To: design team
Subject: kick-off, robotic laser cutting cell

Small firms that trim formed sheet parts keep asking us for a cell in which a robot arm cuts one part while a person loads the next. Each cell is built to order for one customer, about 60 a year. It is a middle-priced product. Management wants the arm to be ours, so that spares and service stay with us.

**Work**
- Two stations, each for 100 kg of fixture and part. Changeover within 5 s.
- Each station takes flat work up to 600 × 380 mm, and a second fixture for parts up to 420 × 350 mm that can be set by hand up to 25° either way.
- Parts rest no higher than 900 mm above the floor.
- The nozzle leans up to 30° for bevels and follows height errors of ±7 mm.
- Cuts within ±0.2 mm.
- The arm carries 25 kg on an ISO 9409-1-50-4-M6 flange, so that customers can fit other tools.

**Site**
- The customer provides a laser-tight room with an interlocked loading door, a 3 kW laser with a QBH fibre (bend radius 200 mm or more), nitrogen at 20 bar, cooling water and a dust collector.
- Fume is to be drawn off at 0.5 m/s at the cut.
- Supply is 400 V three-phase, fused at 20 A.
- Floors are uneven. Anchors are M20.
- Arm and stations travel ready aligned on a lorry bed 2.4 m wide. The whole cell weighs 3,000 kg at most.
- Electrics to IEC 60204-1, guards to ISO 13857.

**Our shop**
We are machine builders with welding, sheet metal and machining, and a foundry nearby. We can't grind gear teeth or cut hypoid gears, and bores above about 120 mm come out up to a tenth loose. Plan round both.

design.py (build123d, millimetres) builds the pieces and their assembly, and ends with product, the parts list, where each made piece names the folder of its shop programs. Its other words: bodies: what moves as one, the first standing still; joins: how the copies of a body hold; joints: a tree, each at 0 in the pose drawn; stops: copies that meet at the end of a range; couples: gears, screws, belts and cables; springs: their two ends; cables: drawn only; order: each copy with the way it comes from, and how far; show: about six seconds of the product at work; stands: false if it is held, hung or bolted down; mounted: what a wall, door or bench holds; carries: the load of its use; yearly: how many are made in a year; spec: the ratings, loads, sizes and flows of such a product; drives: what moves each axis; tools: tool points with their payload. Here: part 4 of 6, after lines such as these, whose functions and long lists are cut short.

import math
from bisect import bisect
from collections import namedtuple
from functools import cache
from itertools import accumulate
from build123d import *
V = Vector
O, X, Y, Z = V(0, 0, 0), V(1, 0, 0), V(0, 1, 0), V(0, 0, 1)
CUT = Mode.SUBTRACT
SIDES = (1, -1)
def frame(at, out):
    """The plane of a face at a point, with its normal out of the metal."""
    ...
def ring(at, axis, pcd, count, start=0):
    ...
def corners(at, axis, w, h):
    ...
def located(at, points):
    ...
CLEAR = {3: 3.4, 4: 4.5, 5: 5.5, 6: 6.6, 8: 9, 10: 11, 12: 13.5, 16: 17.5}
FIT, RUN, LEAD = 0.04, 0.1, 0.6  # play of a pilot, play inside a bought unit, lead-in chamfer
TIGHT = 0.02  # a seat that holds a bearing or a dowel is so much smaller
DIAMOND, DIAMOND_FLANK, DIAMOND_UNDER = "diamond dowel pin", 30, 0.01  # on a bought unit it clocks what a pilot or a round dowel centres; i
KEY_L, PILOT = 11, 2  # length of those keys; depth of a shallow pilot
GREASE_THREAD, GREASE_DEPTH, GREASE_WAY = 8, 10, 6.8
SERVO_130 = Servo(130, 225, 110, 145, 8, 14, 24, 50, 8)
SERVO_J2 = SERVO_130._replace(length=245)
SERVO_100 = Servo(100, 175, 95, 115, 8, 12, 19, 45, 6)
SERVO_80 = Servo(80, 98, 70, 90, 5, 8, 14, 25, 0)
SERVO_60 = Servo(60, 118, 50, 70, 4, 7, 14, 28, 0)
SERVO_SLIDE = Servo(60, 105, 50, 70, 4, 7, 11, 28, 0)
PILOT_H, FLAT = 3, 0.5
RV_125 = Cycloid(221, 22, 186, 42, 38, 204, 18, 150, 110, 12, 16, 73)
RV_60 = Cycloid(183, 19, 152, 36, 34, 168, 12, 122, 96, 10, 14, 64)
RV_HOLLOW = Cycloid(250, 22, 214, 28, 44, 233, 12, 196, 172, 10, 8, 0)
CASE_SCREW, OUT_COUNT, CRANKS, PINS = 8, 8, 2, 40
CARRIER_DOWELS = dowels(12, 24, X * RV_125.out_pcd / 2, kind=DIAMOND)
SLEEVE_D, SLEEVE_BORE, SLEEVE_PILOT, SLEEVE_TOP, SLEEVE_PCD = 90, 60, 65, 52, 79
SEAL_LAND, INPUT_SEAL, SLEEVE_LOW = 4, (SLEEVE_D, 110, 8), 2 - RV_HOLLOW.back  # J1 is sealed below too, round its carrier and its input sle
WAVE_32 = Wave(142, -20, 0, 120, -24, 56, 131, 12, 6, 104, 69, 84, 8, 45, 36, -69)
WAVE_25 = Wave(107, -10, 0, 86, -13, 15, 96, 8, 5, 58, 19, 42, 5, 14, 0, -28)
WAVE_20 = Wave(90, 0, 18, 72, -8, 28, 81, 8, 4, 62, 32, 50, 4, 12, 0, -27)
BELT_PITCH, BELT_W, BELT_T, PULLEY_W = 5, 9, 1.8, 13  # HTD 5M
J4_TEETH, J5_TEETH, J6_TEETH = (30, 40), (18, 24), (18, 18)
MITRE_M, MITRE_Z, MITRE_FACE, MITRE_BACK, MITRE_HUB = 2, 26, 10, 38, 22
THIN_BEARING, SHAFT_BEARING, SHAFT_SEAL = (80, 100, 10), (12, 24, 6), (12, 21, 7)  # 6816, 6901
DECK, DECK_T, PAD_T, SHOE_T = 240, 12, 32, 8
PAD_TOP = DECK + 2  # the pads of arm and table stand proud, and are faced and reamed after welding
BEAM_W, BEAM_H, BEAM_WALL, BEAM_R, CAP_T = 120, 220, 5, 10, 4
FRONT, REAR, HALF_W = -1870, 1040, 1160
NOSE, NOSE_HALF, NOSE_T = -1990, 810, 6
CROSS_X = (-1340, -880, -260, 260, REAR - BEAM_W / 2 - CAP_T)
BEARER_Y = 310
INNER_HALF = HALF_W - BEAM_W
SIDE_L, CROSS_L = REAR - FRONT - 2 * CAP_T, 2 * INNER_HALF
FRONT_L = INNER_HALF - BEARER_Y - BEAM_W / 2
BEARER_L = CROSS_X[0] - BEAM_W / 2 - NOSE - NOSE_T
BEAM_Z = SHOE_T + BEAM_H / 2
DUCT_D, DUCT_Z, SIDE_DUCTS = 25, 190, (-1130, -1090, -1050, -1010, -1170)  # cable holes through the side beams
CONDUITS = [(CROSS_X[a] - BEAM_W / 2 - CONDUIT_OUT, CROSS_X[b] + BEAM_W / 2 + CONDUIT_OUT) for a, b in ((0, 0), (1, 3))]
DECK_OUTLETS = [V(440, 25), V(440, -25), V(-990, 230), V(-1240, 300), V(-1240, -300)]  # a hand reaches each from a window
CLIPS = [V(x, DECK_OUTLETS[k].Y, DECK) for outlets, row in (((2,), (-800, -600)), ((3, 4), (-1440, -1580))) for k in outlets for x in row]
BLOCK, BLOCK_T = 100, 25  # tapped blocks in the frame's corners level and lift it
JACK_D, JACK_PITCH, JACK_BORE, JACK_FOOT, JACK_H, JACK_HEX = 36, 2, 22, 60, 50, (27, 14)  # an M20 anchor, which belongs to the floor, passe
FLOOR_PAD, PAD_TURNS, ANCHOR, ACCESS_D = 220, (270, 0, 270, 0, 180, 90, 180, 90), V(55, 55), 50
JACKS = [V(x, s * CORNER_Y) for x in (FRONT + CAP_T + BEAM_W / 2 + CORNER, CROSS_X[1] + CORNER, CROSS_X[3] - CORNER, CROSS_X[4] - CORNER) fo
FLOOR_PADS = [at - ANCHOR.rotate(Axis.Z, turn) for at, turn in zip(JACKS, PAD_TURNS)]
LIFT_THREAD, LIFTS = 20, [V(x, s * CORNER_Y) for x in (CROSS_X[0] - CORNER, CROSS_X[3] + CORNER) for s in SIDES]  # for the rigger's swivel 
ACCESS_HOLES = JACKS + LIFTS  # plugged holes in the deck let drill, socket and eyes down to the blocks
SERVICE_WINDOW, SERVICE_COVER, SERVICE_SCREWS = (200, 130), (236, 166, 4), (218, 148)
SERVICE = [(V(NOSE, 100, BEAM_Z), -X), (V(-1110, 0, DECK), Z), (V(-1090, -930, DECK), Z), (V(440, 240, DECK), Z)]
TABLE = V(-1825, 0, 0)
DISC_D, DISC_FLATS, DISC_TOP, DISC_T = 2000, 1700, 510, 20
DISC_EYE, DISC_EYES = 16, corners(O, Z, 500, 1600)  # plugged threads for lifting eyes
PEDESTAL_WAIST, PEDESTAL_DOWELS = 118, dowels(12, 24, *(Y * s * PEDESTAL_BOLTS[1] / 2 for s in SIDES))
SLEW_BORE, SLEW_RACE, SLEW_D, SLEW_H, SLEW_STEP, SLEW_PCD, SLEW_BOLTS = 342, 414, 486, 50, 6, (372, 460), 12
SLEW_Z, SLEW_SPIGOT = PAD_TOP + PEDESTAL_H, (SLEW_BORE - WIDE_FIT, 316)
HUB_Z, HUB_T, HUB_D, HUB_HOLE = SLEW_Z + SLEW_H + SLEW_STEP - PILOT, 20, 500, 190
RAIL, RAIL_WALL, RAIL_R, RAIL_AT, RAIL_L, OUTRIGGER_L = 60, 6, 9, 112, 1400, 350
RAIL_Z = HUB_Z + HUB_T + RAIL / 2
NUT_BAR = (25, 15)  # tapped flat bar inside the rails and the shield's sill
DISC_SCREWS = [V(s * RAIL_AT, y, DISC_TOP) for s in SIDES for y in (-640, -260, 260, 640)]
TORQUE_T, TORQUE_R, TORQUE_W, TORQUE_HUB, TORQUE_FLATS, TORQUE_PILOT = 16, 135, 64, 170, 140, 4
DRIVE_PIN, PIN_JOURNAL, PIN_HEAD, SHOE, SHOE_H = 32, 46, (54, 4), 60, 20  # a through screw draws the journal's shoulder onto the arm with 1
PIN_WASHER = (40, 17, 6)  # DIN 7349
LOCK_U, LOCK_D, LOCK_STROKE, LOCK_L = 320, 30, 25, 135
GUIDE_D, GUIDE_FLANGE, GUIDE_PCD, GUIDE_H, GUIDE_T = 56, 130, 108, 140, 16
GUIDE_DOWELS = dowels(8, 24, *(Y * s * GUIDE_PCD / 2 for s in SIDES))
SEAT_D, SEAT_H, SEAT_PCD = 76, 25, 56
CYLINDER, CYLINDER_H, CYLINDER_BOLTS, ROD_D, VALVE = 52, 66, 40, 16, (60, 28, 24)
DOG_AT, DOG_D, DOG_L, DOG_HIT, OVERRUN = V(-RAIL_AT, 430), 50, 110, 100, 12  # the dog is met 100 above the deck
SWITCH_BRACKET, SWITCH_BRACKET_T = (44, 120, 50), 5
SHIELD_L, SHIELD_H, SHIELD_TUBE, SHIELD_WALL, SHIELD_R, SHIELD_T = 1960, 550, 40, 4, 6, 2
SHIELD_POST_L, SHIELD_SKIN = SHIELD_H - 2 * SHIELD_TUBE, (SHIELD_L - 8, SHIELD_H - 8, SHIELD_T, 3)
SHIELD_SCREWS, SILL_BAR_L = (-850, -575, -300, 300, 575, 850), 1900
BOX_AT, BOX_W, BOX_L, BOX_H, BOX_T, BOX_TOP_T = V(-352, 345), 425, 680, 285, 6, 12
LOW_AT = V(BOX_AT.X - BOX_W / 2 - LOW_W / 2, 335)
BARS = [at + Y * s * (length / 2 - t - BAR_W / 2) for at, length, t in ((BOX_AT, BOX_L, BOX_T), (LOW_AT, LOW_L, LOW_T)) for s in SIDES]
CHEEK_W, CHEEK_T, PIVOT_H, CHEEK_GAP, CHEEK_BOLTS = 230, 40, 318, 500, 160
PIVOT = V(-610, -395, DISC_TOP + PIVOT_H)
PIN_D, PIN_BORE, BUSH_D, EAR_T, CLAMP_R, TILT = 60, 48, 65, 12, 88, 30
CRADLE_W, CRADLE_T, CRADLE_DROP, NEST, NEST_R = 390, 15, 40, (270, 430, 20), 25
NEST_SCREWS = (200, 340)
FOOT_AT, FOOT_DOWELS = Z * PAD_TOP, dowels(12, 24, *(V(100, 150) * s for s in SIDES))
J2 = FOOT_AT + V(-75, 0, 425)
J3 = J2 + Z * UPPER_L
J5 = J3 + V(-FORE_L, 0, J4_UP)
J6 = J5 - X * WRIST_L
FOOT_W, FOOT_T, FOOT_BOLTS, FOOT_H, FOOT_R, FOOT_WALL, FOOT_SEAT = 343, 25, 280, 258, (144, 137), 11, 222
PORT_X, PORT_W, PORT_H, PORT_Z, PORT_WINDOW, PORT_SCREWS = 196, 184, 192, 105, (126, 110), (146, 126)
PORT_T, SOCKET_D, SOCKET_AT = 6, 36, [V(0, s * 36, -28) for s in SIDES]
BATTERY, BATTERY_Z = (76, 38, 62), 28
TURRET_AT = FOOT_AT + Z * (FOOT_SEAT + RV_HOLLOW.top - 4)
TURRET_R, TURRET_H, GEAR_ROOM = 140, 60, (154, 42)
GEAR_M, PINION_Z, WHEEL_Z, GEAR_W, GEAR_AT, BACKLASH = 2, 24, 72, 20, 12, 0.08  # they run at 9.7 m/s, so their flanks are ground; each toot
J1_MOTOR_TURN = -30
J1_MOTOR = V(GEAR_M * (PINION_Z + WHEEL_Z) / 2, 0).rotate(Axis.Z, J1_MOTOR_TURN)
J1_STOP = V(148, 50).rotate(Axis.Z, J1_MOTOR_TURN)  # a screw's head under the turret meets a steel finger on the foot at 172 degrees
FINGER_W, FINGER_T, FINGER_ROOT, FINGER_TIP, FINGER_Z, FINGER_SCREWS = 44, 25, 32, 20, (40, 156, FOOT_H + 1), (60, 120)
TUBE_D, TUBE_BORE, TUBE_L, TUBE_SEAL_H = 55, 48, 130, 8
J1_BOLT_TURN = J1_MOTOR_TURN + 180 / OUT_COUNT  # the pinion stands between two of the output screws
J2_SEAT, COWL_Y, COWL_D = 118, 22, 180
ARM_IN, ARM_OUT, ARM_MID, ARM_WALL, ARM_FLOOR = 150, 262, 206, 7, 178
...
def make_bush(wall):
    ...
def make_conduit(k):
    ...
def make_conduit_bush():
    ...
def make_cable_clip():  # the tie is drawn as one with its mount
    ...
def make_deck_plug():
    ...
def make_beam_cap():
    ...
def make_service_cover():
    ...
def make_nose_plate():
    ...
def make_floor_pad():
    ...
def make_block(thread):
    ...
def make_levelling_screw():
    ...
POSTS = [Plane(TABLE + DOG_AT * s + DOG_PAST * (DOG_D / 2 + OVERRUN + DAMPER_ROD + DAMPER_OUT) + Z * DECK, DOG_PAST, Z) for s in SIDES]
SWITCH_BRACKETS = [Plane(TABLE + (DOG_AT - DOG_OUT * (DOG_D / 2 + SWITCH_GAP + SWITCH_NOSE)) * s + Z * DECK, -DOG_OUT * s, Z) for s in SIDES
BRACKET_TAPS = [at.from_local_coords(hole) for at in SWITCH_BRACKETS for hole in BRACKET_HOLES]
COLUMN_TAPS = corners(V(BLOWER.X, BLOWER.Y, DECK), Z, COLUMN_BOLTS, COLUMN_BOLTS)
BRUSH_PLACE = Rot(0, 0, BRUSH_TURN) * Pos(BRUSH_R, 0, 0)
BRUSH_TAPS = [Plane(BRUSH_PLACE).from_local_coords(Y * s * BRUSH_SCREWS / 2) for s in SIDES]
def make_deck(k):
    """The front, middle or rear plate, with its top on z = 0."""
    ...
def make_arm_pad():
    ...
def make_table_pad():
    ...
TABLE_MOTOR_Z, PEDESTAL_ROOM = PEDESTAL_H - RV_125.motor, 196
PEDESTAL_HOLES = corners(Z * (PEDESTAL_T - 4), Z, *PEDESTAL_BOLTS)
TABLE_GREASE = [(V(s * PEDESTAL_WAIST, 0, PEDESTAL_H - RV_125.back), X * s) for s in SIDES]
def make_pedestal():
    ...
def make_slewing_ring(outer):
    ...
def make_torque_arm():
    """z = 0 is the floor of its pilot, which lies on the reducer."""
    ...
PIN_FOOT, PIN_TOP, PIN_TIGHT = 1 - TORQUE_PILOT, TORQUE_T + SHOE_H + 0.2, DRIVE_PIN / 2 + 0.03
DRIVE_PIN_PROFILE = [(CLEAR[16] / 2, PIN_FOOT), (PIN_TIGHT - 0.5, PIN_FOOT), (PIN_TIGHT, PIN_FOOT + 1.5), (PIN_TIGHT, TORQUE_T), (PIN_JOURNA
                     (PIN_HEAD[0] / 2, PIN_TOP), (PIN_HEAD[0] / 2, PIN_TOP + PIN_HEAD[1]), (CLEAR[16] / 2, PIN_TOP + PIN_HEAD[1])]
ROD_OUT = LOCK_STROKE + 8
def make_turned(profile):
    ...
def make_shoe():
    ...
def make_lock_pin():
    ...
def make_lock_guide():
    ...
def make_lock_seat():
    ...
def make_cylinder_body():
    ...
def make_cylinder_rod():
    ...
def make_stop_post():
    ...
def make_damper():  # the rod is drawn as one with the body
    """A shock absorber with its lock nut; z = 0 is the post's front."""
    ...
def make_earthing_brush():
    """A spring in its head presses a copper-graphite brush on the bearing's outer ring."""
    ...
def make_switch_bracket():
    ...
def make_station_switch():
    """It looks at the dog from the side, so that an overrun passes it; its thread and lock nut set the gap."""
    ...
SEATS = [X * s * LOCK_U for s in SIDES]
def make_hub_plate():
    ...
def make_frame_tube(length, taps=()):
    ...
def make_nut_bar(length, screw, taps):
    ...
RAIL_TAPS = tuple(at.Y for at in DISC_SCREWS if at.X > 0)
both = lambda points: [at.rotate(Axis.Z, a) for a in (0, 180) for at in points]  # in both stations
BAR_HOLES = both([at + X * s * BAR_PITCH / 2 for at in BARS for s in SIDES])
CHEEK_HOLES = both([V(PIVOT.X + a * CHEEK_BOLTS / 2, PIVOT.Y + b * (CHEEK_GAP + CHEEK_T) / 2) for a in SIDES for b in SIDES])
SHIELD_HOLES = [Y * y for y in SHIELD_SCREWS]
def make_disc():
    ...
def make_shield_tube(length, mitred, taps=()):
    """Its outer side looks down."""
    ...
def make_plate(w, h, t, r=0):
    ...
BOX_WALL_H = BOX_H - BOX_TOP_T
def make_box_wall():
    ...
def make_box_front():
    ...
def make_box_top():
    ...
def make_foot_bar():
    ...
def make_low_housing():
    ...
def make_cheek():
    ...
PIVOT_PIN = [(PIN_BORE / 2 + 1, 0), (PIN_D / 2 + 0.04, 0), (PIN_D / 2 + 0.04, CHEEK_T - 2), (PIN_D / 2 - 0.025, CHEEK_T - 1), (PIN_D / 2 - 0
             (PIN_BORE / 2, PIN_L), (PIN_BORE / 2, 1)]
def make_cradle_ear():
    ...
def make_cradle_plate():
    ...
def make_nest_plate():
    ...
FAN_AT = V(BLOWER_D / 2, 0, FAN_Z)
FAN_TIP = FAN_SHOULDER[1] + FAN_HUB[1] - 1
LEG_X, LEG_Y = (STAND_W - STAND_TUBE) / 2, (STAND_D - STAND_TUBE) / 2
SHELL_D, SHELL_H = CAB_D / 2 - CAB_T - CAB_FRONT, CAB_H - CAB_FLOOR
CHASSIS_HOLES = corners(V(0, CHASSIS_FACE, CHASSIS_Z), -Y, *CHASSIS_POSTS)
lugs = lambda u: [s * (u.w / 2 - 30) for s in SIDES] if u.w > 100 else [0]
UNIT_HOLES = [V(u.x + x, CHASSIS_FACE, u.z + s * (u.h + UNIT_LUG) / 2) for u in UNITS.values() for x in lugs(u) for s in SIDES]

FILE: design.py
EARTH_STUD = [(0, 0), (10, 0), (10, 3), (3, 3), (3, 14), (0, 14)]  # the wire's ring lug is drawn as one with its flange
CAB_FAN_HOLES = corners(CAB_FAN_AT, -X, CAB_FAN_SCREWS, CAB_FAN_SCREWS)


def make_cabinet_shell():
    with BuildPart() as p:
        folded(V(0, CAB_FRONT + SHELL_D / 2, CAB_H), -Z, CAB_W, SHELL_D, CAB_T, CAB_T, SHELL_H, (1, -1))
        drill(CAB_FAN_HOLES, -X, CLEAR[4], CAB_T)
        drill([CAB_FAN_AT], -X, VENT_D, CAB_T)
        drill([ISOLATOR_AT, MODE_AT], -X, STOP_HOLE, CAB_T)
        drill(corners(ISOLATOR_AT, -X, *ISOLATOR_SCREWS), -X, CLEAR[4], CAB_T)
        pocket(MODE_AT + Z * (MODE_KEY[1] / 2 + RUN), -X, MODE_KEY[0] + 2 * RUN, MODE_KEY[1] + 2 * RUN, CAB_T)
    return p.part


def make_cabinet_back():
    with BuildPart() as p:
        pad(V(0, CAB_D / 2, CAB_FLOOR + SHELL_H / 2), -Y, CAB_W, SHELL_H, CAB_T, 2)
        drill([V(at.X, CAB_D / 2, at.Z) for at in CHASSIS_HOLES], Y, 8.7, CAB_T)
    return p.part


def make_cabinet_floor():
    with BuildPart() as p:
        pad(V(0, (CAB_FRONT + CAB_D / 2) / 2, 0), Z, CAB_W, CAB_D / 2 - CAB_FRONT, CAB_FLOOR)
        drill(corners(O, -Z, *CABINET_BOLTS), -Z, CLEAR[8], CAB_FLOOR)
        drill(CAB_GLANDS, -Z, GLAND_D, CAB_FLOOR)
        drill([RELEASE_GLAND, *SIGNAL_GLANDS], -Z, 16, CAB_FLOOR)
        drill([VENT_AT], -Z, VENT_D, CAB_FLOOR)
        drill(corners(VENT_AT, -Z, CAB_FAN_SCREWS, CAB_FAN_SCREWS), -Z, 4, CAB_FLOOR)
        drill([CATCH_AT + at for at in CATCH_SCREWS], Z, CLEAR[4], CAB_FLOOR)
    return p.part


def make_door():
    with BuildPart() as p:
        folded(V(0, -CAB_D / 2, CAB_H / 2), Y, CAB_W, CAB_H, CAB_T, CAB_T, DOOR_D, (1, -1, 2, -2))
        drill([STOP_AT], -Y, STOP_HOLE, CAB_T)
    return p.part


def make_hinge_leaf(moving):
    """A weld-on lift-off hinge; its pin is the z axis."""
    z0, way = (0, -1) if moving else (-25, 1)
    with BuildPart() as p:
        sleeve(11, 0, z0, z0 + 25)
        pad(V(CAB_W / 2 - HINGE.X + 1.5, way * 8, z0), Z, 3, 14, 25)
        sleeve(6 + RUN * moving, 0, 0, 20 + moving, mode=CUT if moving else Mode.ADD)
    return p.part


def make_door_catch():
    wide, thick, high = CATCH
    with BuildPart() as p:
        pad(O, Z, *CATCH)
        sleeve(wide - 4, 0, 0, CATCH_AT.Y + CAB_D / 2 - CAB_T, Z * (high - wide / 2), -Y)
        drill(CATCH_SCREWS, -Z, 4, 10)
    return p.part


def make_door_seal():
    """Its foot is stuck into the cabinet's mouth, and the door presses its bulb."""
    bulb, foot, deep, squeeze = DOOR_SEAL
    w, h = CAB_W - 2 * CAB_T, SHELL_H - CAB_T
    face = V(0, CAB_T - CAB_D / 2 - squeeze, CAB_FLOOR + h / 2)
    with BuildPart() as p:
        pad(face, Y, w, h, deep, CAB_T)
        pad(face, Y, w - 2 * bulb, h - 2 * bulb, bulb, CAB_T, CUT)
        pad(face + Y * bulb, Y, w - 2 * foot, h - 2 * foot, deep, CAB_T, CUT)
    return p.part


def make_cabinet_filter():
    """The grille that holds a mat against the cabinet."""
    with BuildPart() as p:
        pad(O, Z, *FILTER, 6)
        drill([O], -Z, *FILTER_MAT)
        with BuildSketch() as slots:
            for y in range(-44, 45, 11):
                with Locations((0, y)):
                    SlotOverall(round(math.sqrt(VENT_D ** 2 - 4 * y * y)) - 4, 7)
        extrude(slots.sketch, FILTER[2], mode=CUT)
        drill(corners(O, Z, CAB_FAN_SCREWS, CAB_FAN_SCREWS), -Z, CLEAR[4], FILTER[2])
    return p.part


def make_isolator():
    square, long = ISOLATOR_SHAFT
    with BuildPart() as p:
        pad(O, Z, *ISOLATOR[:2], -ISOLATOR[2], 3)
        pocket(O, Z, square + RUN, square + RUN, long)
        drill(corners(O, Z, *ISOLATOR_SCREWS), Z, 4, 10)
    return p.part

def make_isolator_handle():  # the knob is drawn as one with its escutcheon
    square, long = ISOLATOR_SHAFT
    with BuildPart() as p:
        pad(O, Z, *ESCUTCHEON, 5)
        pad(O, Z, square, square, -long)
        turned([(0, ESCUTCHEON[2]), (28, ESCUTCHEON[2]), (26, 14), (0, 14)])
        pad(Z * 14, Z, 14, 50, 18, 5)
        drill([V(7, 16, 23)], X, 8, 14)  # for a padlock
        drill(corners(O, -Z, *ISOLATOR_SCREWS), -Z, CLEAR[4], ESCUTCHEON[2])
    return p.part


def make_mode_switch():
    with BuildPart() as p:
        turned([(0, -20), (11, -20), (11, 0), (15, 0), (15, 12), (10, 20), (0, 20)])
        pad(Y * MODE_KEY[1] / 2, Z, *MODE_KEY, RUN - CAB_T)
        pocket(Z * 20, Z, 2, 8, 16)  # for the key
    return p.part


def make_chassis():
    with BuildPart() as p:
        pad(V(0, CHASSIS_FACE, CHASSIS_Z), Y, *CHASSIS, 5)
        drill(CHASSIS_HOLES, -Y, CLEAR[6], CHASSIS[2])
        drill(UNIT_HOLES, -Y, 5, CHASSIS[2])
        drill(corners(BOARD_AT, -Y, *BOARD_HOLES), -Y, 4.2, CHASSIS[2])
    return p.part


def make_unit(name):
    u = UNITS[name]
    with BuildPart() as p:
        pad(O, -Y, u.w, u.h, u.deep, 2)
        for x in lugs(u):
            pad(X * x, -Y, 30, u.h + 2 * UNIT_LUG, 3, 2)
        for s in SIDES:
            pad(V(0, -u.deep, s * (u.h / 2 - 14)), -Y, u.w - 10, 14, -6, mode=CUT)  # terminal rows
        drill([V(x, 0, s * (u.h + UNIT_LUG) / 2) for x in lugs(u) for s in SIDES], Y, CLEAR[5], 3)
    return p.part


def make_relay_board():
    with BuildPart() as p:
        pad(O, Z, *BOARD, BOARD_R)
        drill(corners(O, -Z, *BOARD_HOLES), -Z, 3.2, BOARD[2])
    return p.part


def make_cabinet_fan():
    with BuildPart() as p:
        pad(O, -X, CAB_FAN, CAB_FAN, 25, 6)
        sleeve(CAB_FAN - 6, 44, 0, 25, O, -X, CUT)
        with BuildSketch(frame(-X * 4, -X)):
            with PolarLocations(40, 7):
                Rectangle(40, 10)
        extrude(amount=17)
        drill(corners(O, X, CAB_FAN_SCREWS, CAB_FAN_SCREWS), X, 4, 14)
    return p.part


def make_stop_button():
    with BuildPart() as p:
        turned([(0, -20), (11, -20), (11, 0), (15, 0), (15, 10), (25, 10), (25, 20), (14, 26), (0, 27)], blend=[(6, 4)])
    return p.part


def make_contact_block():
    with BuildPart() as p:
        pad(O, Z, 32, 42, -44, 3)
        drill([O], Z, 22, 20)
    return p.part


# ---- Places


def place(at, out=Z, turn=0):
    return frame(at, out).location * Rot(0, 0, turn)


def moved(points, by):
    return [at + by for at in points]


J4_AT, BEAM_AT, TABLE_TOP = J3 + RING_AT, J6 + BEAM, TABLE + Z * DISC_TOP
TABLE_FOOT = TABLE + Z * PAD_TOP
LOCK_AT = TABLE_FOOT + X * LOCK_U
STATIONS = [Pos(TABLE) * Rot(0, 0, a) for a in (0, 180)]
PIVOTS = moved(both([PIVOT]), TABLE)
CHEEKS = [place(at + Y * s * CHEEK_GAP / 2, Z, 90 - 90 * s) for at in PIVOTS for s in SIDES]
# Seats of the reducers and faces of the motors, each with the way that its output or shaft looks
J1_UNIT, J2_UNIT, J3_UNIT, TABLE_UNIT = (FOOT_AT + Z * FOOT_SEAT, Z), (J2 + Y * J2_SEAT, Y), (J3 + Y * J3_SEAT, Y), (TABLE + Z * SLEW_Z, Z)
J4_UNIT, J5_UNIT, J6_UNIT = (J4_AT - X * J4_SEAT, -X), (J5 + Y * FORK_FLOOR, -Y), (J5 - X * WRIST_FRONT, -X)
M1, M2, M3 = (TURRET_AT + J1_MOTOR + Z * TURRET_H, -Z), (TURRET_AT + J2_MOTOR, Y), (J3 + J3_MOTOR, Y)
M4, M5, M6 = (J3 + J4_MOTOR, X), (J5 + WRIST_MOTORS[1], Y), (J5 + WRIST_MOTORS[-1], -Y)
M7, M8 = (J6 + SLIDE_MOTOR, -Z), (TABLE_FOOT + Z * TABLE_MOTOR_Z, Z)
PINION_TURN = J1_MOTOR_TURN + 180 / PINION_Z
LARGE_MOTORS, LARGE_ROTORS = [place(*M1, 180 - J1_MOTOR_TURN), place(*M8)], [place(*M1, -PINION_TURN), place(*M8)]
J2_MOTOR_PLACE, J3_MOTOR_PLACE, J4_MOTOR_PLACE, SLIDE_MOTOR_PLACE = place(*M2, -90), place(*M3, -90), place(*M4, 180), place(*M7, -90)
WRIST_MOTOR_PLACES = [place(*M5, 180), place(*M6)]
J1_PLACE = place(*J1_UNIT, J1_MOTOR_TURN)
BIG_UNITS = [place(*J2_UNIT), place(*TABLE_UNIT)]
J4_PULLEYS = [place(at + X * (SERVO_80.reach - PULLEY_W), X) for at in (M4[0], J4_AT)]
WRIST_PULLEYS = [place(J5 + V(x, s * PULLEY_Y, 0), Y * s) for x, s in ((J5_BELT, 1), (J6_BELT, -1), (0, 1), (0, -1))]
MITRES = [place(J5, -X), place(J5, -Y)]
PINION_PLACE = place(TURRET_AT + J1_MOTOR + Z * (GEAR_AT - 1), Z, PINION_TURN)
TRUNNION_PLACE = place(J5 - Y * WRIST_HALF, -Y)
SHAFT_BEARINGS = [TRUNNION_PLACE * Pos(0, 0, z) for z in (-TRUNNION_IN, TRUNNION_L - RACE_W)]
FLANGE_PLACE, SPINDLE_PLACE = place(J6 + X * FLANGE_T, -X), place(J6 + X * BEAM.X, Z, 180)
DRAWERS = [BEAM_AT + Z * z for z in (COLLIMATOR_Z, FOCUS_Z, GLASS_Z)]
UPPER_PLACE, LOWER_PLACE = place(BEAM_AT + Z * BODY_Z[1]), place(BEAM_AT + Z * BODY_Z[0], -Z)
QBH_AT = BEAM_AT + Z * (BODY_Z[1] + COLLIMATOR_L + FIBRE_SOCKET_H)
TORQUE_AT = TABLE + Z * (SLEW_Z + RV_125.top)
J4_WASHERS = ring(ROOT - X * FORE_FLANGE, X, WAVE_32.out_pcd, OUT_COUNT, 22.5)
DRIVE_AT = TORQUE_AT + Y * TORQUE_R
BOARD_FACE = CABINET + BOARD_AT - Y * (BOARD_POST - CHASSIS[2])
COLUMN_AT, FAN_FACE = V(BLOWER.X, BLOWER.Y, DECK), BLOWER + FAN_AT + X * BLOWER_T
FAN_PLACE, STUBS = place(FAN_FACE, -X), [place(BLOWER + STUB_AT + Y * s * BLOWER_W / 2, Y * s) for s in SIDES]
LEGS = [(V(a * LEG_X, b * LEG_Y), turn) for a, b, turn in ((1, 1, 0), (-1, 1, 90), (-1, -1, 180), (1, -1, 270))]
RAIL_LEVELS = (STAND_LOW, STAND_H - STAND_T - STAND_TUBE / 2)
EYE_AT = J6 + SWIVEL_AT
HATCHES, SLEEVE_ENDS = [place(at + Y * ARM_OUT, Y) for at in (J2, J3)], [(HOSE_OUTLET + Z * DECK, Z), (EYE_AT + X * SWIVEL_EYE[1] / 2, X)]
HANGER_PLACE = Pos(J3) * HANGER
RETRACTOR_PLACE = HANGER_PLACE * RETRACTOR_SEAT * Pos(0, 0, HANGER_T + RETRACTOR_HANG)
RETRACTOR_WAY, SPRING_SEATS = Plane(RETRACTOR_PLACE).x_dir, located(RETRACTOR_PLACE, [X * (SLIDER_AT + SLIDER_L + x) for x in (0, SPRING_FITTED)])
HOSE_CLAMP_PLACE = HATCHES[0] * place(Z * (HATCH_T + HOSE_CLAMP.high / 2), Z, -90)
FIBRE_CLAMP_PLACE = HANGER_PLACE * RETRACTOR_SEAT * place(-Z * FIBRE_CLAMP.high / 2, -Z)
NIPPLES = [*((TURRET_AT + at, Z, "turret") for at in GREASE_PORTS), *((TURRET_AT + at, -Y, "turret") for at in J2_GREASE), *((J3 + at, -Y, "elbow") for at in J3_GREASE),
           *((TABLE_FOOT + at, out, "base") for at, out in TABLE_GREASE)]  # an inlet and a vent for each cycloidal reducer
FILTERS = [place(CABINET + CAB_FAN_AT + X * CAB_T, X), place(CABINET + VENT_AT, -Z)]  # the fan blows in at the wall, and the air leaves by the floor
GROMMETS = [(V(x, BEAM_W / 2 - HALF_W, DUCT_Z), Y * s) for s in SIDES for x in SIDE_DUCTS]
GLASS_PLACE = Pos(DRAWERS[2]) * Rot(180, 0, 0)  # the seal lies under the glass, on the side of the gas
EARTHS = [(CABINET + V(170, -20, CAB_FLOOR), Z, "Cabinet floor-1"), (CABINET + V(230, 70), -Z, "Cabinet floor-1"), (CABINET + V(200, CAB_T - CAB_D / 2, 120), Y, "Door-1"),
          (V(-960, -HALF_W, 150), -Y, "Side beam-2"), (FAN_FACE + V(0, 70, -100), X, "Fan plate-1")]
UPEND = Rot(0, -90, 0)


def cycloid_parts(unit, c):
    """Where the two main bearings, the two discs and the cranks of a reducer lie."""
    return [unit * Pos(0, 0, z) for z in main_bearing_z(c)], [unit * Pos(0, 0, cycloid_band(c)[0] + z) for z in (0, 10.2)], [unit * Pos(at) for at in crank_places(c)]


def on_flat(hub, shaft, z):
    """The top of an M4 x 4 set screw that bears on a shaft's flat."""
    return hub * place(V(shaft / 2 - FLAT + 4, 0, z), X)


Fixing = namedtuple("Fixing", "kind d length body places")


def fixing(d, length, on, points, out, kind="ISO4762"):
    return Fixing(kind, d, length, on, [place(at, out) for at in points])


def case_fixing(unit, c, on):
    return fixing(CASE_SCREW, 35, on, ring(unit[0] + unit[1] * c.thick, unit[1], c.pcd, c.count, 15), unit[1])


def motor_fixing(face, m, length, on, turn=0):
    return fixing(m.screw, length, on, motor_holes(m, face[0] - face[1] * m.flange, -face[1], turn), -face[1])


def wave_fixing(unit, w, length, on):
    z = w.z0 or w.z1
    return fixing(w.screw, length, on, ring(unit[0] + unit[1] * z, unit[1], w.pcd, w.count, 180 / w.count), unit[1] * math.copysign(1, z))


def set_screw(on, hub, shaft, z):
    return Fixing("ISO4026", 4, 4, on, [on_flat(hub, shaft, z)])


def clamp_fixing(c, length, on, at):
    return Fixing("ISO4762", 6, length, on, [at * Pos(hole) for hole in clamp_holes(c, c.high / 2 - CLAMP_SUNK)])


def dowelled(pins, on, base, out, sunk=None, turn=0):
    return Fixing(pins.kind, pins.d, pins.length, on, [base * place(at - out * (sunk or pins.length / 2), out, turn) for at in pins.points])


DOWELS = {
    "Foot dowel": dowelled(FOOT_DOWELS, "base", Pos(FOOT_AT), Z),
    "Pedestal dowel": dowelled(PEDESTAL_DOWELS, "base", Pos(TABLE_FOOT), Z),
    "Guide dowel": dowelled(GUIDE_DOWELS, "base", Pos(LOCK_AT), Z),
    "Torque arm dowel": dowelled(CARRIER_DOWELS, "table", Pos(TORQUE_AT), -Z),
    "J2 dowel": dowelled(CARRIER_DOWELS, "upper arm", Pos(J2 + Y * (ARM_IN + ARM_PILOT)), -Y),
    "J4 dowel": dowelled(J4_DOWELS, "forearm", Pos(ROOT - X * J4_PILOT), X),
    "Housing dowel": dowelled(RING_DOWELS, "elbow", Pos(J3), -X),
    "Output dowel": dowelled(OUTPUT_DOWEL, "flange", FLANGE_PLACE, -Z),
    "Bracket dowel": dowelled(BRACKET_ROUND, "flange", Pos(J6 + X * BRACKET_FACE), -X, BRACKET_SUNK),
    "Bracket diamond dowel": dowelled(BRACKET_DIAMOND, "flange", Pos(J6 - X * MOUNT_L), X, BRACKET_SUNK, 90),
    "Rail dowel": dowelled(RAIL_DOWELS, "flange", Pos(J6 + X * BRACKET_FACE), -X, BRACKET_T - 1),
    "Body dowel": dowelled(BODY_DOWELS, "head", Pos(J6 + V(CARRIAGE_FACE, BEAM.Y)), -X),
}
UNDER_DISC = TABLE_TOP - Z * DISC_T
SCREWS = {  # cap screws are class 12.9; all that sit on the arm, the table or the blower go in with medium thread locker
    "Table case screw": case_fixing(TABLE_UNIT, RV_125, "base"),
    "Table motor screw": motor_fixing(M8, SERVO_130, 25, "base"),
    "Pedestal bolt": fixing(16, 45, "base", moved(PEDESTAL_HOLES, TABLE_FOOT), Z),
    "Inner ring bolt": fixing(12, 55, "base", ring(TABLE + Z * (SLEW_Z + SLEW_H - 14), Z, SLEW_PCD[0], SLEW_BOLTS, 15), Z),
    "Outer ring bolt": fixing(12, 40, "table", ring(TABLE + Z * (HUB_Z + HUB_T), Z, SLEW_PCD[1], SLEW_BOLTS, 15), Z),
    "Torque arm screw": fixing(12, 35, "table", output_holes(RV_125, TORQUE_AT + Z * TORQUE_T, Z), Z),
    "Drive pin screw": fixing(16, 70, "table", [DRIVE_AT + Z * (PIN_TOP + PIN_HEAD[1])], Z),
    "Lock guide screw": fixing(10, 35, "base", ring(LOCK_AT + Z * GUIDE_T, Z, GUIDE_PCD, 4, 45), Z),
    "Cylinder screw": fixing(5, 75, "base", corners(LOCK_AT - Z * CYLINDER_H, Z, CYLINDER_BOLTS, CYLINDER_BOLTS), -Z),
    "Lock seat screw": fixing(8, 30, "table", [hole for at in SEATS for hole in ring(TABLE + at + Z * (HUB_Z + PILOT - SEAT_H + 9), Z, SEAT_PCD, 4, 45)], -Z),
    "Switch bracket screw": fixing(6, 16, "base", moved(BRACKET_TAPS, Z * SWITCH_BRACKET_T), Z),
    "Brush screw": fixing(6, 16, "base", moved(BRUSH_TAPS, TABLE_FOOT + Z * 6), Z),
    "Service screw": Fixing("ISO7380", 6, 10, "base", [place(hole, out) for at, out in SERVICE for hole in corners(at + out * SERVICE_COVER[2], out, *SERVICE_SCREWS)]),
    "Disc screw": fixing(10, 40, "table", moved(DISC_SCREWS, TABLE), Z, "ISO10642"),
    "Disc plug": fixing(DISC_EYE, DISC_T, "table", moved(DISC_EYES, TABLE_TOP), Z, "ISO4026"),
    "Fixture screw": fixing(8, 30, "table", moved(BAR_HOLES, UNDER_DISC), -Z),
    "Shield screw": fixing(8, 35, "table", moved(SHIELD_HOLES, UNDER_DISC), -Z),
    "Cheek bolt": fixing(12, 40, "table", moved(CHEEK_HOLES, UNDER_DISC), -Z),
    "Clamp screw": Fixing("ISO4762", 12, 35, "table", [cheek * place(V(0, -EAR_T - 2.5, -CLAMP_R), -Y) for cheek in CHEEKS]),
    "Outer nest screw": fixing(8, 25, "outer cradle", corners(PIVOTS[0] - Z * (CRADLE_DROP + CRADLE_T), Z, *NEST_SCREWS), -Z),
    "Inner nest screw": fixing(8, 25, "inner cradle", corners(PIVOTS[1] - Z * (CRADLE_DROP + CRADLE_T), Z, *NEST_SCREWS), -Z),
    "Foot bolt": fixing(16, 50, "base", moved(FOOT_HOLES, FOOT_AT + Z * 3), Z),
    "Connector plate screw": fixing(6, 14, "base", corners(FOOT_AT + PORT + X * PORT_T, X, *PORT_SCREWS), X),
    "Battery screw": fixing(4, 8, "base", [FOOT_AT + PORT + V(-3, s * (BATTERY[0] / 2 + 7), BATTERY_Z) for s in SIDES], -X),
    "J1 case screw": case_fixing(J1_UNIT, RV_HOLLOW, "base"),
    "J1 output screw": fixing(10, 90, "turret", ring(J1_UNIT[0] - Z * RV_HOLLOW.back, Z, RV_HOLLOW.out_pcd, OUT_COUNT, J1_BOLT_TURN), -Z),
    "Centre gear screw": fixing(5, 30, "J1 input", ring(TURRET_AT + Z * (GEAR_AT + GEAR_W), Z, SLEEVE_PCD, 6), Z),
    "Pinion set screw": Fixing("ISO4026", 6, 8, "J1 rotor", [PINION_PLACE * place(V(-SERVO_130.shaft / 2 - 8, 0, PINION_SCREW), -X)]),
    "J1 motor screw": motor_fixing(M1, SERVO_130, 25, "turret", J1_MOTOR_TURN),
    "J1 stop screw": fixing(16, 30, "turret", [TURRET_AT + J1_STOP], -Z),
    "Stop finger screw": fixing(10, 30, "base", moved(FINGER_HOLES, FOOT_AT + STOP_OUT * (FINGER_T - 10)), STOP_OUT),
    "J2 case screw": case_fixing(J2_UNIT, RV_125, "turret"),
    "J2 motor screw": motor_fixing(M2, SERVO_J2, 25, "turret"),
    "J2 output screw": fixing(12, 35, "upper arm", output_holes(RV_125, J2 + Y * ARM_SPOT, Y), Y),
    "J3 output screw": fixing(10, 35, "upper arm", output_holes(RV_60, J3 + Y * ARM_SPOT, Y), Y),
    "Hatch screw": fixing(5, 16, "upper arm", [hole for at in (J2, J3) for hole in ring(at + Y * (ARM_OUT + HATCH_T), Y, HATCH_PCD, 6)], Y, "ISO7380"),
    "Hatch plug": fixing(6, 8, "upper arm", ring(J3 + Y * (ARM_OUT + HATCH_T), Y, HOSE_CLAMP.screws, 2), Y, "ISO7380"),
    "Hose clamp screw": clamp_fixing(HOSE_CLAMP, 60, "upper arm", HOSE_CLAMP_PLACE),
    "Hanger screw": fixing(6, 16, "elbow", moved(located(HANGER_PLACE, HANGER_SCREWS), Y * HANGER_T), Y),
    "Retractor screw": Fixing("ISO4762", 6, 12, "elbow", [HANGER_PLACE * RETRACTOR_SEAT * place(at, -Z) for at in RETRACTOR_SCREWS]),
    "Fibre clamp screw": clamp_fixing(FIBRE_CLAMP, 30, "elbow", FIBRE_CLAMP_PLACE),
    "J3 case screw": case_fixing(J3_UNIT, RV_60, "elbow"),
    "J3 motor screw": motor_fixing(M3, SERVO_100, 25, "elbow"),
    "J4 housing screw": fixing(6, 80, "elbow", moved(RING_SCREWS, J3 - X * RING_SCREW_GRIP), -X),
    "Housing plug": fixing(8, 8, "elbow", moved(RING_PLUGS, J3), -Y, "ISO7380"),
    "J4 case screw": wave_fixing(J4_UNIT, WAVE_32, 30, "elbow"),
    "J4 motor screw": motor_fixing(M4, SERVO_80, 14, "elbow"),
    "J4 plate screw": fixing(5, 16, "elbow", corners(M4[0] + X * J4_PLATE[2], X, *J4_PLATE_SCREWS), X),
    "Belt cover screw": fixing(4, 10, "elbow", moved(BELT_COVER_SCREWS, J3 + X * BELT_COVER_T), X, "ISO7380"),
    "Junction screw": fixing(4, 12, "elbow", moved(JUNCTION_SCREWS, J3 + X * 4), X),
    "Panel screw": fixing(6, 40, "elbow", [J3 + V(at.X, PANEL_AT.Y, at.Z) for at in PANEL_SCREWS], -Y),
    "J4 motor set screw": set_screw("J4 rotor", J4_PULLEYS[0], SERVO_80.shaft, PULLEY_W / 2),
    "J4 input set screw": set_screw("J4 input", J4_PULLEYS[1], WAVE_32.shaft, PULLEY_W / 2),
    "J4 output screw": fixing(8, 30, "forearm", moved(J4_WASHERS, -X * J4_WASHER[2]), -X),
    "Fork screw": fixing(8, 30, "forearm", corners(J5 + X * (FORK_BACK + FORE_FLANGE), X, *FORK_SCREWS), X),
    "J5 motor screw": motor_fixing(M5, SERVO_60, 12, "forearm"),
    "J6 motor screw": motor_fixing(M6, SERVO_60, 12, "forearm"),
    "J5 plate screw": fixing(4, 12, "forearm", corners(M5[0] + Y * MOTOR_PLATE[2], Y, *MOTOR_PLATE_SCREWS), Y),
    "J6 plate screw": fixing(4, 12, "forearm", corners(M6[0] - Y * MOTOR_PLATE[2], Y, *MOTOR_PLATE_SCREWS), -Y),

    "J5 case screw": wave_fixing(J5_UNIT, WAVE_25, 20, "forearm"),
    "Far cover screw": fixing(4, 16, "forearm", [J5 + V(x, FORK_HALF + 8, z) for x, z in COVER_SCREWS], Y),
    "Near cover screw": fixing(4, 16, "forearm", [J5 + V(x, -FORK_HALF - 8, z) for x, z in COVER_SCREWS], -Y),
    "J5 motor set screw": set_screw("J5 rotor", WRIST_PULLEYS[0], SERVO_60.shaft, PULLEY_W / 2),
    "J6 motor set screw": set_screw("J6 rotor", WRIST_PULLEYS[1], SERVO_60.shaft, PULLEY_W / 2),
    "J5 input set screw": set_screw("J5 input", WRIST_PULLEYS[2], WAVE_25.shaft, PULLEY_W / 2),
    "Cross pulley set screw": set_screw("cross shaft", WRIST_PULLEYS[3], SHAFT_BEARING[0], PULLEY_W / 2),
    "Cross gear set screw": set_screw("cross shaft", MITRES[1], SHAFT_BEARING[0], MITRE_BACK - 4),
    "J6 input set screw": set_screw("J6 input", MITRES[0], WAVE_20.shaft, MITRE_BACK - 4),
    "J5 output screw": fixing(5, 16, "wrist", ring(J5 + Y * WRIST_WALL, Y, WAVE_25.out_pcd, OUT_COUNT, 22.5), -Y),
    "Trunnion screw": fixing(4, 30, "wrist", ring(J5 - Y * (WRIST_HALF + TRUNNION_L - 5), Y, TRUNNION_PCD, 4, 45), -Y),
    "J6 case screw": wave_fixing(J6_UNIT, WAVE_20, 25, "wrist"),
    "Oil plug": fixing(GREASE_THREAD, 8, "wrist", [J5 + OIL_PLUG], Z, "ISO7380"),
    "Tool flange screw": fixing(4, 12, "flange", ring(J6 + X * 5, X, WAVE_20.out_pcd, OUT_COUNT, 22.5), -X),
    "Mount screw": fixing(6, 16, "flange", ring(J6 - X * 8, X, FLANGE_PCD, 4, 45), -X),
    "Slide housing screw": fixing(6, 30, "flange", moved(MOUNT_HOLES, J6 - X * SLIDE_WALL), -X),
    "Swivel screw": fixing(6, 30, "flange", moved(SWIVEL_SCREWS, EYE_AT), X),
    "Rail screw": fixing(3, 12, "flange", [J6 + RAIL_AT_HEAD + V(4.5 - GUIDE_RAIL[1], 0, z) for z in RAIL_SCREWS], -X),
    "Slide motor screw": motor_fixing(M7, SERVO_SLIDE, 16, "flange"),
    "Slide lid screw": fixing(4, 10, "flange", corners(J6 + SLIDE_FRONT - X * LID_T, X, *LID_SCREWS), -X, "ISO7380"),
    "Support screw": fixing(4, 25, "flange", moved(SUPPORT_HOLES, J6), -Z),
    "Runner screw": fixing(3, 8, "head", corners(J6 + V(CARRIAGE_FACE + 4, BEAM.Y, 0), X, RUNNER_SCREWS, RUNNER_SCREWS), -X),
    "Ball nut screw": fixing(4, 40, "head", moved(NUT_HOLES, J6 - X * 33), -X),
    "Optics body screw": fixing(5, 50, "head", corners(J6 + V(CARRIAGE_FACE - 43, BEAM.Y, 0), X, *BODY_SCREWS), -X),
    "Drawer screw": fixing(3, 12, "head", [at + hole - X * DRAWER_FRONT[2] for at in DRAWERS for hole in DRAWER_HOLES], -X),
    "Cold plate screw": fixing(4, 12, "head", corners(BEAM_AT + COLD_AT + X * (COLD_PLATE[2] - 4.5), X, *COLD_SCREWS), X),
    "Preamplifier screw": fixing(3, 25, "head", moved(PREAMP_SCREWS, BEAM_AT + PREAMP_AT + Y * PREAMP[2]), Y),
    "Upper barrel screw": fixing(4, 16, "head", ring(BEAM_AT + Z * (BODY_Z[1] + BARREL_T), Z, BARREL_PCD, 4, 45), Z),
    "Lower barrel screw": fixing(4, 16, "head", ring(BEAM_AT + Z * (BODY_Z[0] - BARREL_T), Z, BARREL_PCD, 4, 45), -Z),
    "Column screw": fixing(10, 16, "base", moved(COLUMN_TAPS, Z * COLUMN_T), Z),
    "Blower screw": fixing(8, 16, "base", corners(BLOWER - Z * (MOUNT[1] + COLUMN_T), Z, MOUNT_BOLTS, MOUNT_BOLTS), -Z),
    "Fan plate screw": fixing(5, 8, "base", ring(FAN_FACE, X, FAN_PCD, 4, 45), X, "ISO7380"),
    "Fan motor screw": fixing(6, 12, "base", ring(BLOWER + FAN_AT, X, FAN_SCREWS, 4, 45), -X),
    "Impeller screw": fixing(5, 16, "fan", [FAN_FACE - X * (FAN_TIP + 1 + FAN_WASHER[2])], -X),
    "Cabinet screw": fixing(8, 12, "base", corners(CABINET + Z * CAB_FLOOR, Z, *CABINET_BOLTS), Z),
    "Chassis screw": fixing(6, 14, "base", moved(CHASSIS_HOLES, CABINET), -Y),
    "Unit screw": fixing(5, 8, "base", moved(UNIT_HOLES, CABINET - Y * 3), -Y),
    "Board screw": fixing(3, 8, "base", corners(BOARD_FACE - Y * BOARD[2], Y, *BOARD_HOLES), -Y),
    "Cabinet fan screw": fixing(4, 25, "base", moved(CAB_FAN_HOLES, CABINET + X * (CAB_T + FILTER[2])), X, "ISO7380"),
    "Filter screw": fixing(4, 16, "base", corners(CABINET + VENT_AT - Z * FILTER[2], Z, CAB_FAN_SCREWS, CAB_FAN_SCREWS), -Z, "ISO7380"),
    "Isolator screw": fixing(4, 16, "base", corners(CABINET + ISOLATOR_AT + X * (CAB_T + ESCUTCHEON[2]), X, *ISOLATOR_SCREWS), X, "ISO7380"),
    "Catch screw": fixing(4, 12, "base", moved(CATCH_SCREWS, CABINET + CATCH_AT - Z * CAB_FLOOR), -Z),
}


def screws(name):
    kind, d, length, _, places = SCREWS[name]
    return [at * make_screw(kind, d, length) for at in places]


def pins(name):
    kind, d, length, _, places = DOWELS[name]
    pin = make_diamond_dowel(d, length) if kind == DIAMOND else make_dowel(d, length)
    return [at * pin for at in places]


def unit_place(name):
    return Pos(CABINET + V(UNITS[name].x, CHASSIS_FACE, UNITS[name].z))


def at_each(places, piece):
    return [(at if isinstance(at, Location) else Pos(at)) * piece for at in places]


if __name__ == "__main__":
    j1_parts, j3_parts = cycloid_parts(J1_PLACE, RV_HOLLOW), cycloid_parts(place(*J3_UNIT), RV_60)
    big_parts = [a + b for a, b in zip(*(cycloid_parts(unit, RV_125) for unit in BIG_UNITS))]
    across = Rot(0, 0, 90)
    assembly = Compound(children=[
        *at_each([place(at, Z, turn) for at, turn in zip(FLOOR_PADS, PAD_TURNS)], make_floor_pad()),  # Floor pad
        *at_each(moved(JACKS, Z * SHOE_T), make_block(JACK_D)),  # Jack block
        *at_each(JACKS, make_levelling_screw()),  # Levelling screw
        *at_each(moved(LIFTS, Z * (DECK - DECK_T - BLOCK_T)), make_block(LIFT_THREAD)),  # Lifting block
        *at_each([V((FRONT + REAR) / 2, s * (HALF_W - BEAM_W / 2), BEAM_Z) for s in SIDES], make_beam(SIDE_L, SIDE_HOLES)),  # Side beam
        *at_each([Pos(x, 0, BEAM_Z) * across for x in CROSS_X[:-1]], make_beam(CROSS_L, conduit=True)),  # Cross beam
        place(V(CONDUITS[0][0], 0, BEAM_Z), X) * make_conduit(0),  # Short conduit-1
        place(V(CONDUITS[1][0], 0, BEAM_Z), X) * make_conduit(1),  # Long conduit-1
        *at_each([place(V(x, 0, BEAM_Z), -X * s) for ends in CONDUITS for x, s in zip(ends, SIDES)], make_conduit_bush()),  # Conduit bush
        Pos(CROSS_X[-1], 0, BEAM_Z) * across * make_beam(CROSS_L),  # Rear beam-1
        *at_each([Pos(FRONT + BEAM_W / 2 + CAP_T, s * (INNER_HALF - FRONT_L / 2), BEAM_Z) * across for s in SIDES], make_beam(FRONT_L)),  # Front beam
        *at_each([V(NOSE + NOSE_T + BEARER_L / 2, s * BEARER_Y, BEAM_Z) for s in SIDES], make_beam(BEARER_L)),  # Bearer
        *at_each([V(x, s * (HALF_W - BEAM_W / 2), BEAM_Z) for x in (FRONT, REAR - CAP_T) for s in SIDES], make_beam_cap()),  # Beam cap
        Pos(NOSE, 0, BEAM_Z) * make_nose_plate(),  # Nose plate-1
        Pos(FOOT_AT) * make_arm_pad(),  # Arm pad-1
        Pos(TABLE_FOOT) * make_table_pad(),  # Table pad-1
        Pos(0, 0, DECK) * make_deck(0),  # Front deck-1
        Pos(0, 0, DECK) * make_deck(1),  # Middle deck-1
        Pos(0, 0, DECK) * make_deck(2),  # Rear deck-1
        *at_each([place(at + out * BEAM_W / 2, out) for at, out in GROMMETS], make_bush(BEAM_WALL)),  # Beam grommet
        *at_each(moved(DECK_OUTLETS, Z * DECK), make_bush(DECK_T)),  # Deck bush
        *at_each(CLIPS, make_cable_clip()),  # Cable clip
        place(*SLEEVE_ENDS[0]) * make_gland(*DECK_FITTING),  # Deck fitting-1
        place(HOSE_OUTLET + Z * (DECK - DECK_T), -Z) * make_nut(DECK_FITTING[0]),  # Deck fitting nut-1
        place(*SLEEVE_ENDS[1]) * make_gland(*SLEEVE_FITTING),  # Sleeve fitting-1
        *at_each(moved(ACCESS_HOLES, Z * DECK), make_deck_plug()),  # Deck plug
        *at_each([place(*face) for face in SERVICE], make_service_cover()),  # Service cover
        Pos(TABLE_FOOT) * make_pedestal(),  # Pedestal-1
        Pos(TABLE + Z * SLEW_Z) * make_slewing_ring(False),  # Slewing inner ring-1
        Pos(TABLE + Z * SLEW_Z) * make_slewing_ring(True),  # Slewing outer ring-1
        Pos(TORQUE_AT) * make_torque_arm(),  # Torque arm-1
        Pos(DRIVE_AT) * make_turned(DRIVE_PIN_PROFILE),  # Drive pin-1
        place(DRIVE_AT - Z * TORQUE_PILOT, -Z) * make_ring(*PIN_WASHER),  # Drive pin washer-1
        place(DRIVE_AT - Z * (TORQUE_PILOT + PIN_WASHER[2]), -Z) * make_nut(16),  # Drive pin nut-1
        Pos(DRIVE_AT + Z * TORQUE_T) * make_shoe(),  # Drive shoe-1
        Pos(LOCK_AT) * make_lock_guide(),  # Lock guide-1
        Pos(LOCK_AT + Z * ROD_OUT) * make_lock_pin(),  # Lock pin-1
        Pos(LOCK_AT) * make_cylinder_body(),  # Lock cylinder-1
        Pos(LOCK_AT) * make_cylinder_rod(),  # Lock piston-1
        *at_each(moved(SEATS, TABLE + Z * (HUB_Z + PILOT - SEAT_H)), make_lock_seat()),  # Lock seat
        *at_each([at.location for at in POSTS], make_stop_post()),  # Stop post
        *at_each([at.location * place(Z * DOG_HIT, X) for at in POSTS], make_damper()),  # Shock absorber
        *at_each([at.location for at in SWITCH_BRACKETS], make_switch_bracket()),  # Switch bracket
        *at_each([at.location * place(Z * DOG_HIT, X) for at in SWITCH_BRACKETS], make_station_switch()),  # Station switch
        Pos(TABLE_FOOT) * BRUSH_PLACE * make_earthing_brush(),  # Earthing brush-1
        Pos(TABLE + Z * HUB_Z) * make_hub_plate(),  # Hub plate-1
        *at_each([Pos(TABLE + V(s * RAIL_AT, 0, RAIL_Z)) * across for s in SIDES], make_frame_tube(RAIL_L, RAIL_TAPS)),  # Table rail
        *at_each([Pos(TABLE + V(s * RAIL_AT, 0, RAIL_Z + RAIL / 2 - RAIL_WALL - NUT_BAR[1])) * across for s in SIDES], make_nut_bar(RAIL_L, 10, RAIL_TAPS)),  # Rail nut bar
        *at_each(corners(TABLE + Z * RAIL_Z, Z, 2 * RAIL_AT + RAIL + OUTRIGGER_L, 2 * RAIL_AT), make_frame_tube(OUTRIGGER_L)),  # Outrigger
        Pos(TABLE + DOG_AT + Z * (HUB_Z + HUB_T - DOG_L)) * make_ring(DOG_D, 0, DOG_L),  # Stop dog-1
        Pos(TABLE_TOP) * make_disc(),  # Disc-1
        Pos(TABLE_TOP + Z * SHIELD_TUBE / 2) * across * make_shield_tube(SHIELD_L, True, SHIELD_SCREWS),  # Shield sill-1
        Pos(TABLE_TOP + Z * SHIELD_WALL) * across * make_nut_bar(SILL_BAR_L, 8, SHIELD_SCREWS),  # Sill nut bar-1
        Pos(TABLE_TOP + Z * (SHIELD_H - SHIELD_TUBE / 2)) * across * Rot(180, 0, 0) * make_shield_tube(SHIELD_L, True),  # Shield rail-1
        *at_each([Pos(TABLE_TOP + V(0, s * (SHIELD_L - SHIELD_TUBE) / 2, SHIELD_H / 2)) * Rot(0, 0, 90 * s) * UPEND for s in SIDES], make_shield_tube(SHIELD_H, True)),  # Shield end
        Pos(TABLE_TOP + Z * SHIELD_H / 2) * UPEND * make_shield_tube(SHIELD_POST_L, False),  # Shield post-1
        *at_each([place(TABLE_TOP + V(s * SHIELD_TUBE / 2, 0, SHIELD_H / 2), X * s) for s in SIDES], make_plate(*SHIELD_SKIN)),  # Shield skin
        *at_each([at * Pos(BOX_AT + Z * DISC_TOP) for at in STATIONS], make_box_wall()),  # Box wall
        *at_each([at * Pos(BOX_AT + Z * DISC_TOP) for at in STATIONS], make_box_front()),  # Box front
        *at_each([at * Pos(BOX_AT + Z * (DISC_TOP + BOX_WALL_H)) for at in STATIONS], make_box_top()),  # Box top
        *at_each([at * Pos(LOW_AT + Z * DISC_TOP) for at in STATIONS], make_low_housing()),  # Low housing
        *at_each(moved(both(BARS), TABLE_TOP), make_foot_bar()),  # Foot bar
        *at_each(CHEEKS, make_cheek()),  # Cheek
        *at_each([cheek * place(Y * CHEEK_T, -Y) for cheek in CHEEKS], make_turned(PIVOT_PIN)),  # Pivot pin
        *at_each([cheek * Rot(90, 0, 0) for cheek in CHEEKS], make_cradle_ear()),  # Cradle ear
        *at_each([cheek * place(O, -Y) for cheek in CHEEKS], make_ring(BUSH_D + 2 * TIGHT, PIN_D + FIT, EAR_T)),  # Cradle bush
        *at_each([cheek * place(V(0, -EAR_T, -CLAMP_R), -Y) for cheek in CHEEKS], make_ring(24, 13, 2.5)),  # Clamp washer
        *at_each(moved(PIVOTS, -Z * CRADLE_DROP), make_cradle_plate()),  # Cradle plate
        *at_each(moved(PIVOTS, -Z * CRADLE_DROP), make_nest_plate()),  # Nest plate
        Pos(FOOT_AT) * make_foot(),  # Foot-1
        Pos(FOOT_AT) * FINGER_SEAT * make_stop_finger(),  # Stop finger-1
        *at_each(moved(FOOT_HOLES, FOOT_AT), make_ring(30, 17, 3)),  # Foot washer
        Pos(FOOT_AT + PORT) * make_connector_plate(),  # Connector plate-1
        Pos(FOOT_AT + PORT + Z * BATTERY_Z) * make_battery(),  # Battery pack-1
        *at_each([place(FOOT_AT + PORT + at + X * PORT_T, X) for at in SOCKET_AT], make_gland(SOCKET_D, GLAND_BORE, PORT_T)),  # Arm socket
        J1_PLACE * make_cycloid_case(RV_HOLLOW),  # J1 reducer case-1
        J1_PLACE * make_hollow_carrier(RV_HOLLOW),  # J1 reducer carrier-1
        place(*J1_UNIT) * make_input_sleeve(),  # J1 reducer sleeve-1
        *at_each(j1_parts[0], make_main_bearing(RV_HOLLOW)),  # J1 main bearing
        *at_each(j1_parts[1], make_cycloid_disc(RV_HOLLOW)),  # J1 cycloid disc
        *at_each(j1_parts[2], make_crank(RV_HOLLOW)),  # J1 crank
        *at_each([J1_PLACE, J1_PLACE * place(Z * sum(case_ends(RV_HOLLOW)), -Z)], make_lip_seal(RV_HOLLOW)),  # J1 lip seal
        J1_PLACE * Pos(Z * SLEEVE_LOW) * make_turned(shaft_seal(*INPUT_SEAL)),  # J1 input seal-1
        Pos(TURRET_AT + Z * GEAR_AT) * make_centre_gear(),  # Centre gear-1
        Pos(TURRET_AT + Z * (GEAR_AT + GEAR_W - TUBE_SEAL_H)) * make_turned(TUBE_SEAL),  # Tube seal-1
        PINION_PLACE * make_j1_pinion(),  # J1 pinion-1
        Pos(TURRET_AT) * make_turret(),  # Turret-1
        *at_each([place(at, out) for at, out, _ in NIPPLES], make_grease_nipple()),  # Grease nipple

        Pos(TURRET_AT + Z * (TURRET_H - 8 - TUBE_L)) * make_turned(CABLE_TUBE),  # Cable tube-1
        *at_each(LARGE_MOTORS, make_stator(SERVO_130)),  # Large motor stator
        *at_each(LARGE_ROTORS, make_rotor(SERVO_130)),  # Large motor rotor
        *at_each(LARGE_MOTORS, make_brake(SERVO_130)),  # Large motor brake
        *at_each(LARGE_MOTORS, make_encoder(SERVO_130)),  # Large motor encoder
        J2_MOTOR_PLACE * make_stator(SERVO_J2),  # J2 motor stator-1
        place(*M2) * make_rotor(SERVO_J2),  # J2 motor rotor-1
        J2_MOTOR_PLACE * make_brake(SERVO_J2),  # J2 motor brake-1
        J2_MOTOR_PLACE * make_encoder(SERVO_J2),  # J2 motor encoder-1
        BIG_UNITS[0] * make_cycloid_case(RV_125),  # J2 reducer case-1
        BIG_UNITS[0] * make_cycloid_carrier(RV_125),  # J2 reducer carrier-1
        BIG_UNITS[0] * make_input_gear(RV_125, SERVO_J2),  # J2 input gear-1
        *at_each(big_parts[0][:2], make_main_bearing(RV_125)),  # J2 main bearing
        *at_each(big_parts[1][:2], make_cycloid_disc(RV_125)),  # J2 cycloid disc
        *at_each(big_parts[2][:2], make_crank(RV_125)),  # J2 crank
        BIG_UNITS[0] * make_lip_seal(RV_125),  # J2 lip seal-1
        BIG_UNITS[1] * make_cycloid_case(RV_125),  # Table reducer case-1
        BIG_UNITS[1] * make_cycloid_carrier(RV_125),  # Table reducer carrier-1
        BIG_UNITS[1] * make_input_gear(RV_125, SERVO_130),  # Table input gear-1
        *at_each(big_parts[0][2:], make_main_bearing(RV_125)),  # Table main bearing
        *at_each(big_parts[1][2:], make_cycloid_disc(RV_125)),  # Table cycloid disc
        *at_each(big_parts[2][2:], make_crank(RV_125)),  # Table crank
        BIG_UNITS[1] * make_lip_seal(RV_125),  # Table lip seal-1
        Pos(J2) * make_upper_arm(),  # Upper arm-1
        *at_each(HATCHES, make_hatch()),  # Hatch
        *at_each([HOSE_CLAMP_PLACE * Rot(0, a, 0) for a in (180, 0)], make_clamp_shell(HOSE_CLAMP)),  # Hose clamp
        *at_each([place(J2 + at, -Y) for at in GLANDS], make_gland(GLAND_D, GLAND_BORE, 10)),  # Arm gland
        place(*J3_UNIT) * make_cycloid_case(RV_60),  # J3 reducer case-1
        place(*J3_UNIT) * make_cycloid_carrier(RV_60),  # J3 reducer carrier-1
        place(*J3_UNIT) * make_input_gear(RV_60, SERVO_100),  # J3 input gear-1
        *at_each(j3_parts[0], make_main_bearing(RV_60)),  # J3 main bearing
        *at_each(j3_parts[1], make_cycloid_disc(RV_60)),  # J3 cycloid disc
        *at_each(j3_parts[2], make_crank(RV_60)),  # J3 crank
        place(*J3_UNIT) * make_lip_seal(RV_60),  # J3 lip seal-1
        J3_MOTOR_PLACE * make_stator(SERVO_100),  # J3 motor stator-1
        place(*M3) * make_rotor(SERVO_100),  # J3 motor rotor-1
        J3_MOTOR_PLACE * make_brake(SERVO_100),  # J3 motor brake-1
        J3_MOTOR_PLACE * make_encoder(SERVO_100),  # J3 motor encoder-1
        Pos(J3) * make_elbow(),  # Elbow-1
        Pos(J3) * make_belt_cover(),  # Belt cover-1
        Pos(J3 + JUNCTION_AT) * make_junction(),  # Harness junction-1
        Pos(J3 + PANEL_AT) * make_panel(),  # Elbow panel-1
        *at_each([place(J3 + at, -Y) for at in PANEL_SCREWS], make_ring(12, 6.4, PANEL_SCREWS[0].Y - PANEL_AT.Y - PANEL_T)),  # Panel spacer
        *at_each([place(J3 + PANEL_AT + at, -Y) for at in PANEL_SOCKETS], make_gland(16, 7, 8)),  # User socket
        Pos(J3) * make_j4_housing(),  # J4 housing-1
        HANGER_PLACE * make_hanger(),  # Retractor hanger-1
        RETRACTOR_PLACE * make_retractor(),  # Retractor tube-1
        RETRACTOR_PLACE * place(X * SLIDER_AT, X) * make_ring(SLIDER_D, HOSE_D - CLAMP_BITE, SLIDER_L),  # Retractor slider-1
        RETRACTOR_PLACE * place(X * (SLIDER_AT + SLIDER_L), X) * make_retractor_spring(),  # Retractor spring-1
        *at_each([FIBRE_CLAMP_PLACE * Rot(0, a, 0) for a in (180, 0)], make_clamp_shell(FIBRE_CLAMP)),  # Fibre clamp
        place(*J4_UNIT) * make_wave_case(WAVE_32),  # J4 reducer case-1
        place(*J4_UNIT) * make_j4_output(),  # J4 reducer output-1
        place(*J4_UNIT) * make_wave_input(WAVE_32),  # J4 wave generator-1
        place(*M4) * make_j4_motor_plate(),  # J4 motor plate-1
        J4_MOTOR_PLACE * make_stator(SERVO_80),  # J4 motor stator-1
        place(*M4) * make_rotor(SERVO_80),  # J4 motor rotor-1
        J4_MOTOR_PLACE * make_brake(SERVO_80),  # J4 motor brake-1
        J4_MOTOR_PLACE * make_encoder(SERVO_80),  # J4 motor encoder-1
        J4_PULLEYS[0] * make_pulley(J4_TEETH[0], SERVO_80.shaft, flanged=True),  # J4 motor pulley-1
        J4_PULLEYS[1] * make_pulley(J4_TEETH[1], WAVE_32.shaft),  # J4 input pulley-1
        J4_PULLEYS[1] * Rot(0, 0, -90) * make_belt(J4_TEETH, J4_BELT),  # J4 belt-1
        place(J4_AT - X * (J4_SEAT + WAVE_32.face), -X) * make_guard(J4_GUARD),  # J4 cable guard-1
        Pos(ROOT) * make_forearm(),  # Forearm-1
        *at_each([place(at, -X) for at in J4_WASHERS], make_ring(*J4_WASHER)),  # J4 output washer
        *at_each([place(J5 + at + X * (FORK_BACK - 7), X) for at in FORK_DOWELS], make_dowel(6, 14)),  # Fork dowel
        Pos(J5) * make_fork(),  # Fork-1
        *at_each([Pos(J5) * Rot(a, 0, 0) * Pos(0, FORK_HALF, 0) for a in (0, 180)], make_fork_cover()),  # Fork cover
        *at_each([place(*M5), place(*M6)], make_wrist_motor_plate()),  # Wrist motor plate
        *at_each(WRIST_MOTOR_PLACES, make_stator(SERVO_60)),  # Wrist motor stator
        *at_each([place(*M5), place(*M6)], make_rotor(SERVO_60)),  # Wrist motor rotor
        *at_each(WRIST_MOTOR_PLACES, make_brake(SERVO_60)),  # Wrist motor brake
        *at_each(WRIST_MOTOR_PLACES, make_encoder(SERVO_60)),  # Wrist motor encoder
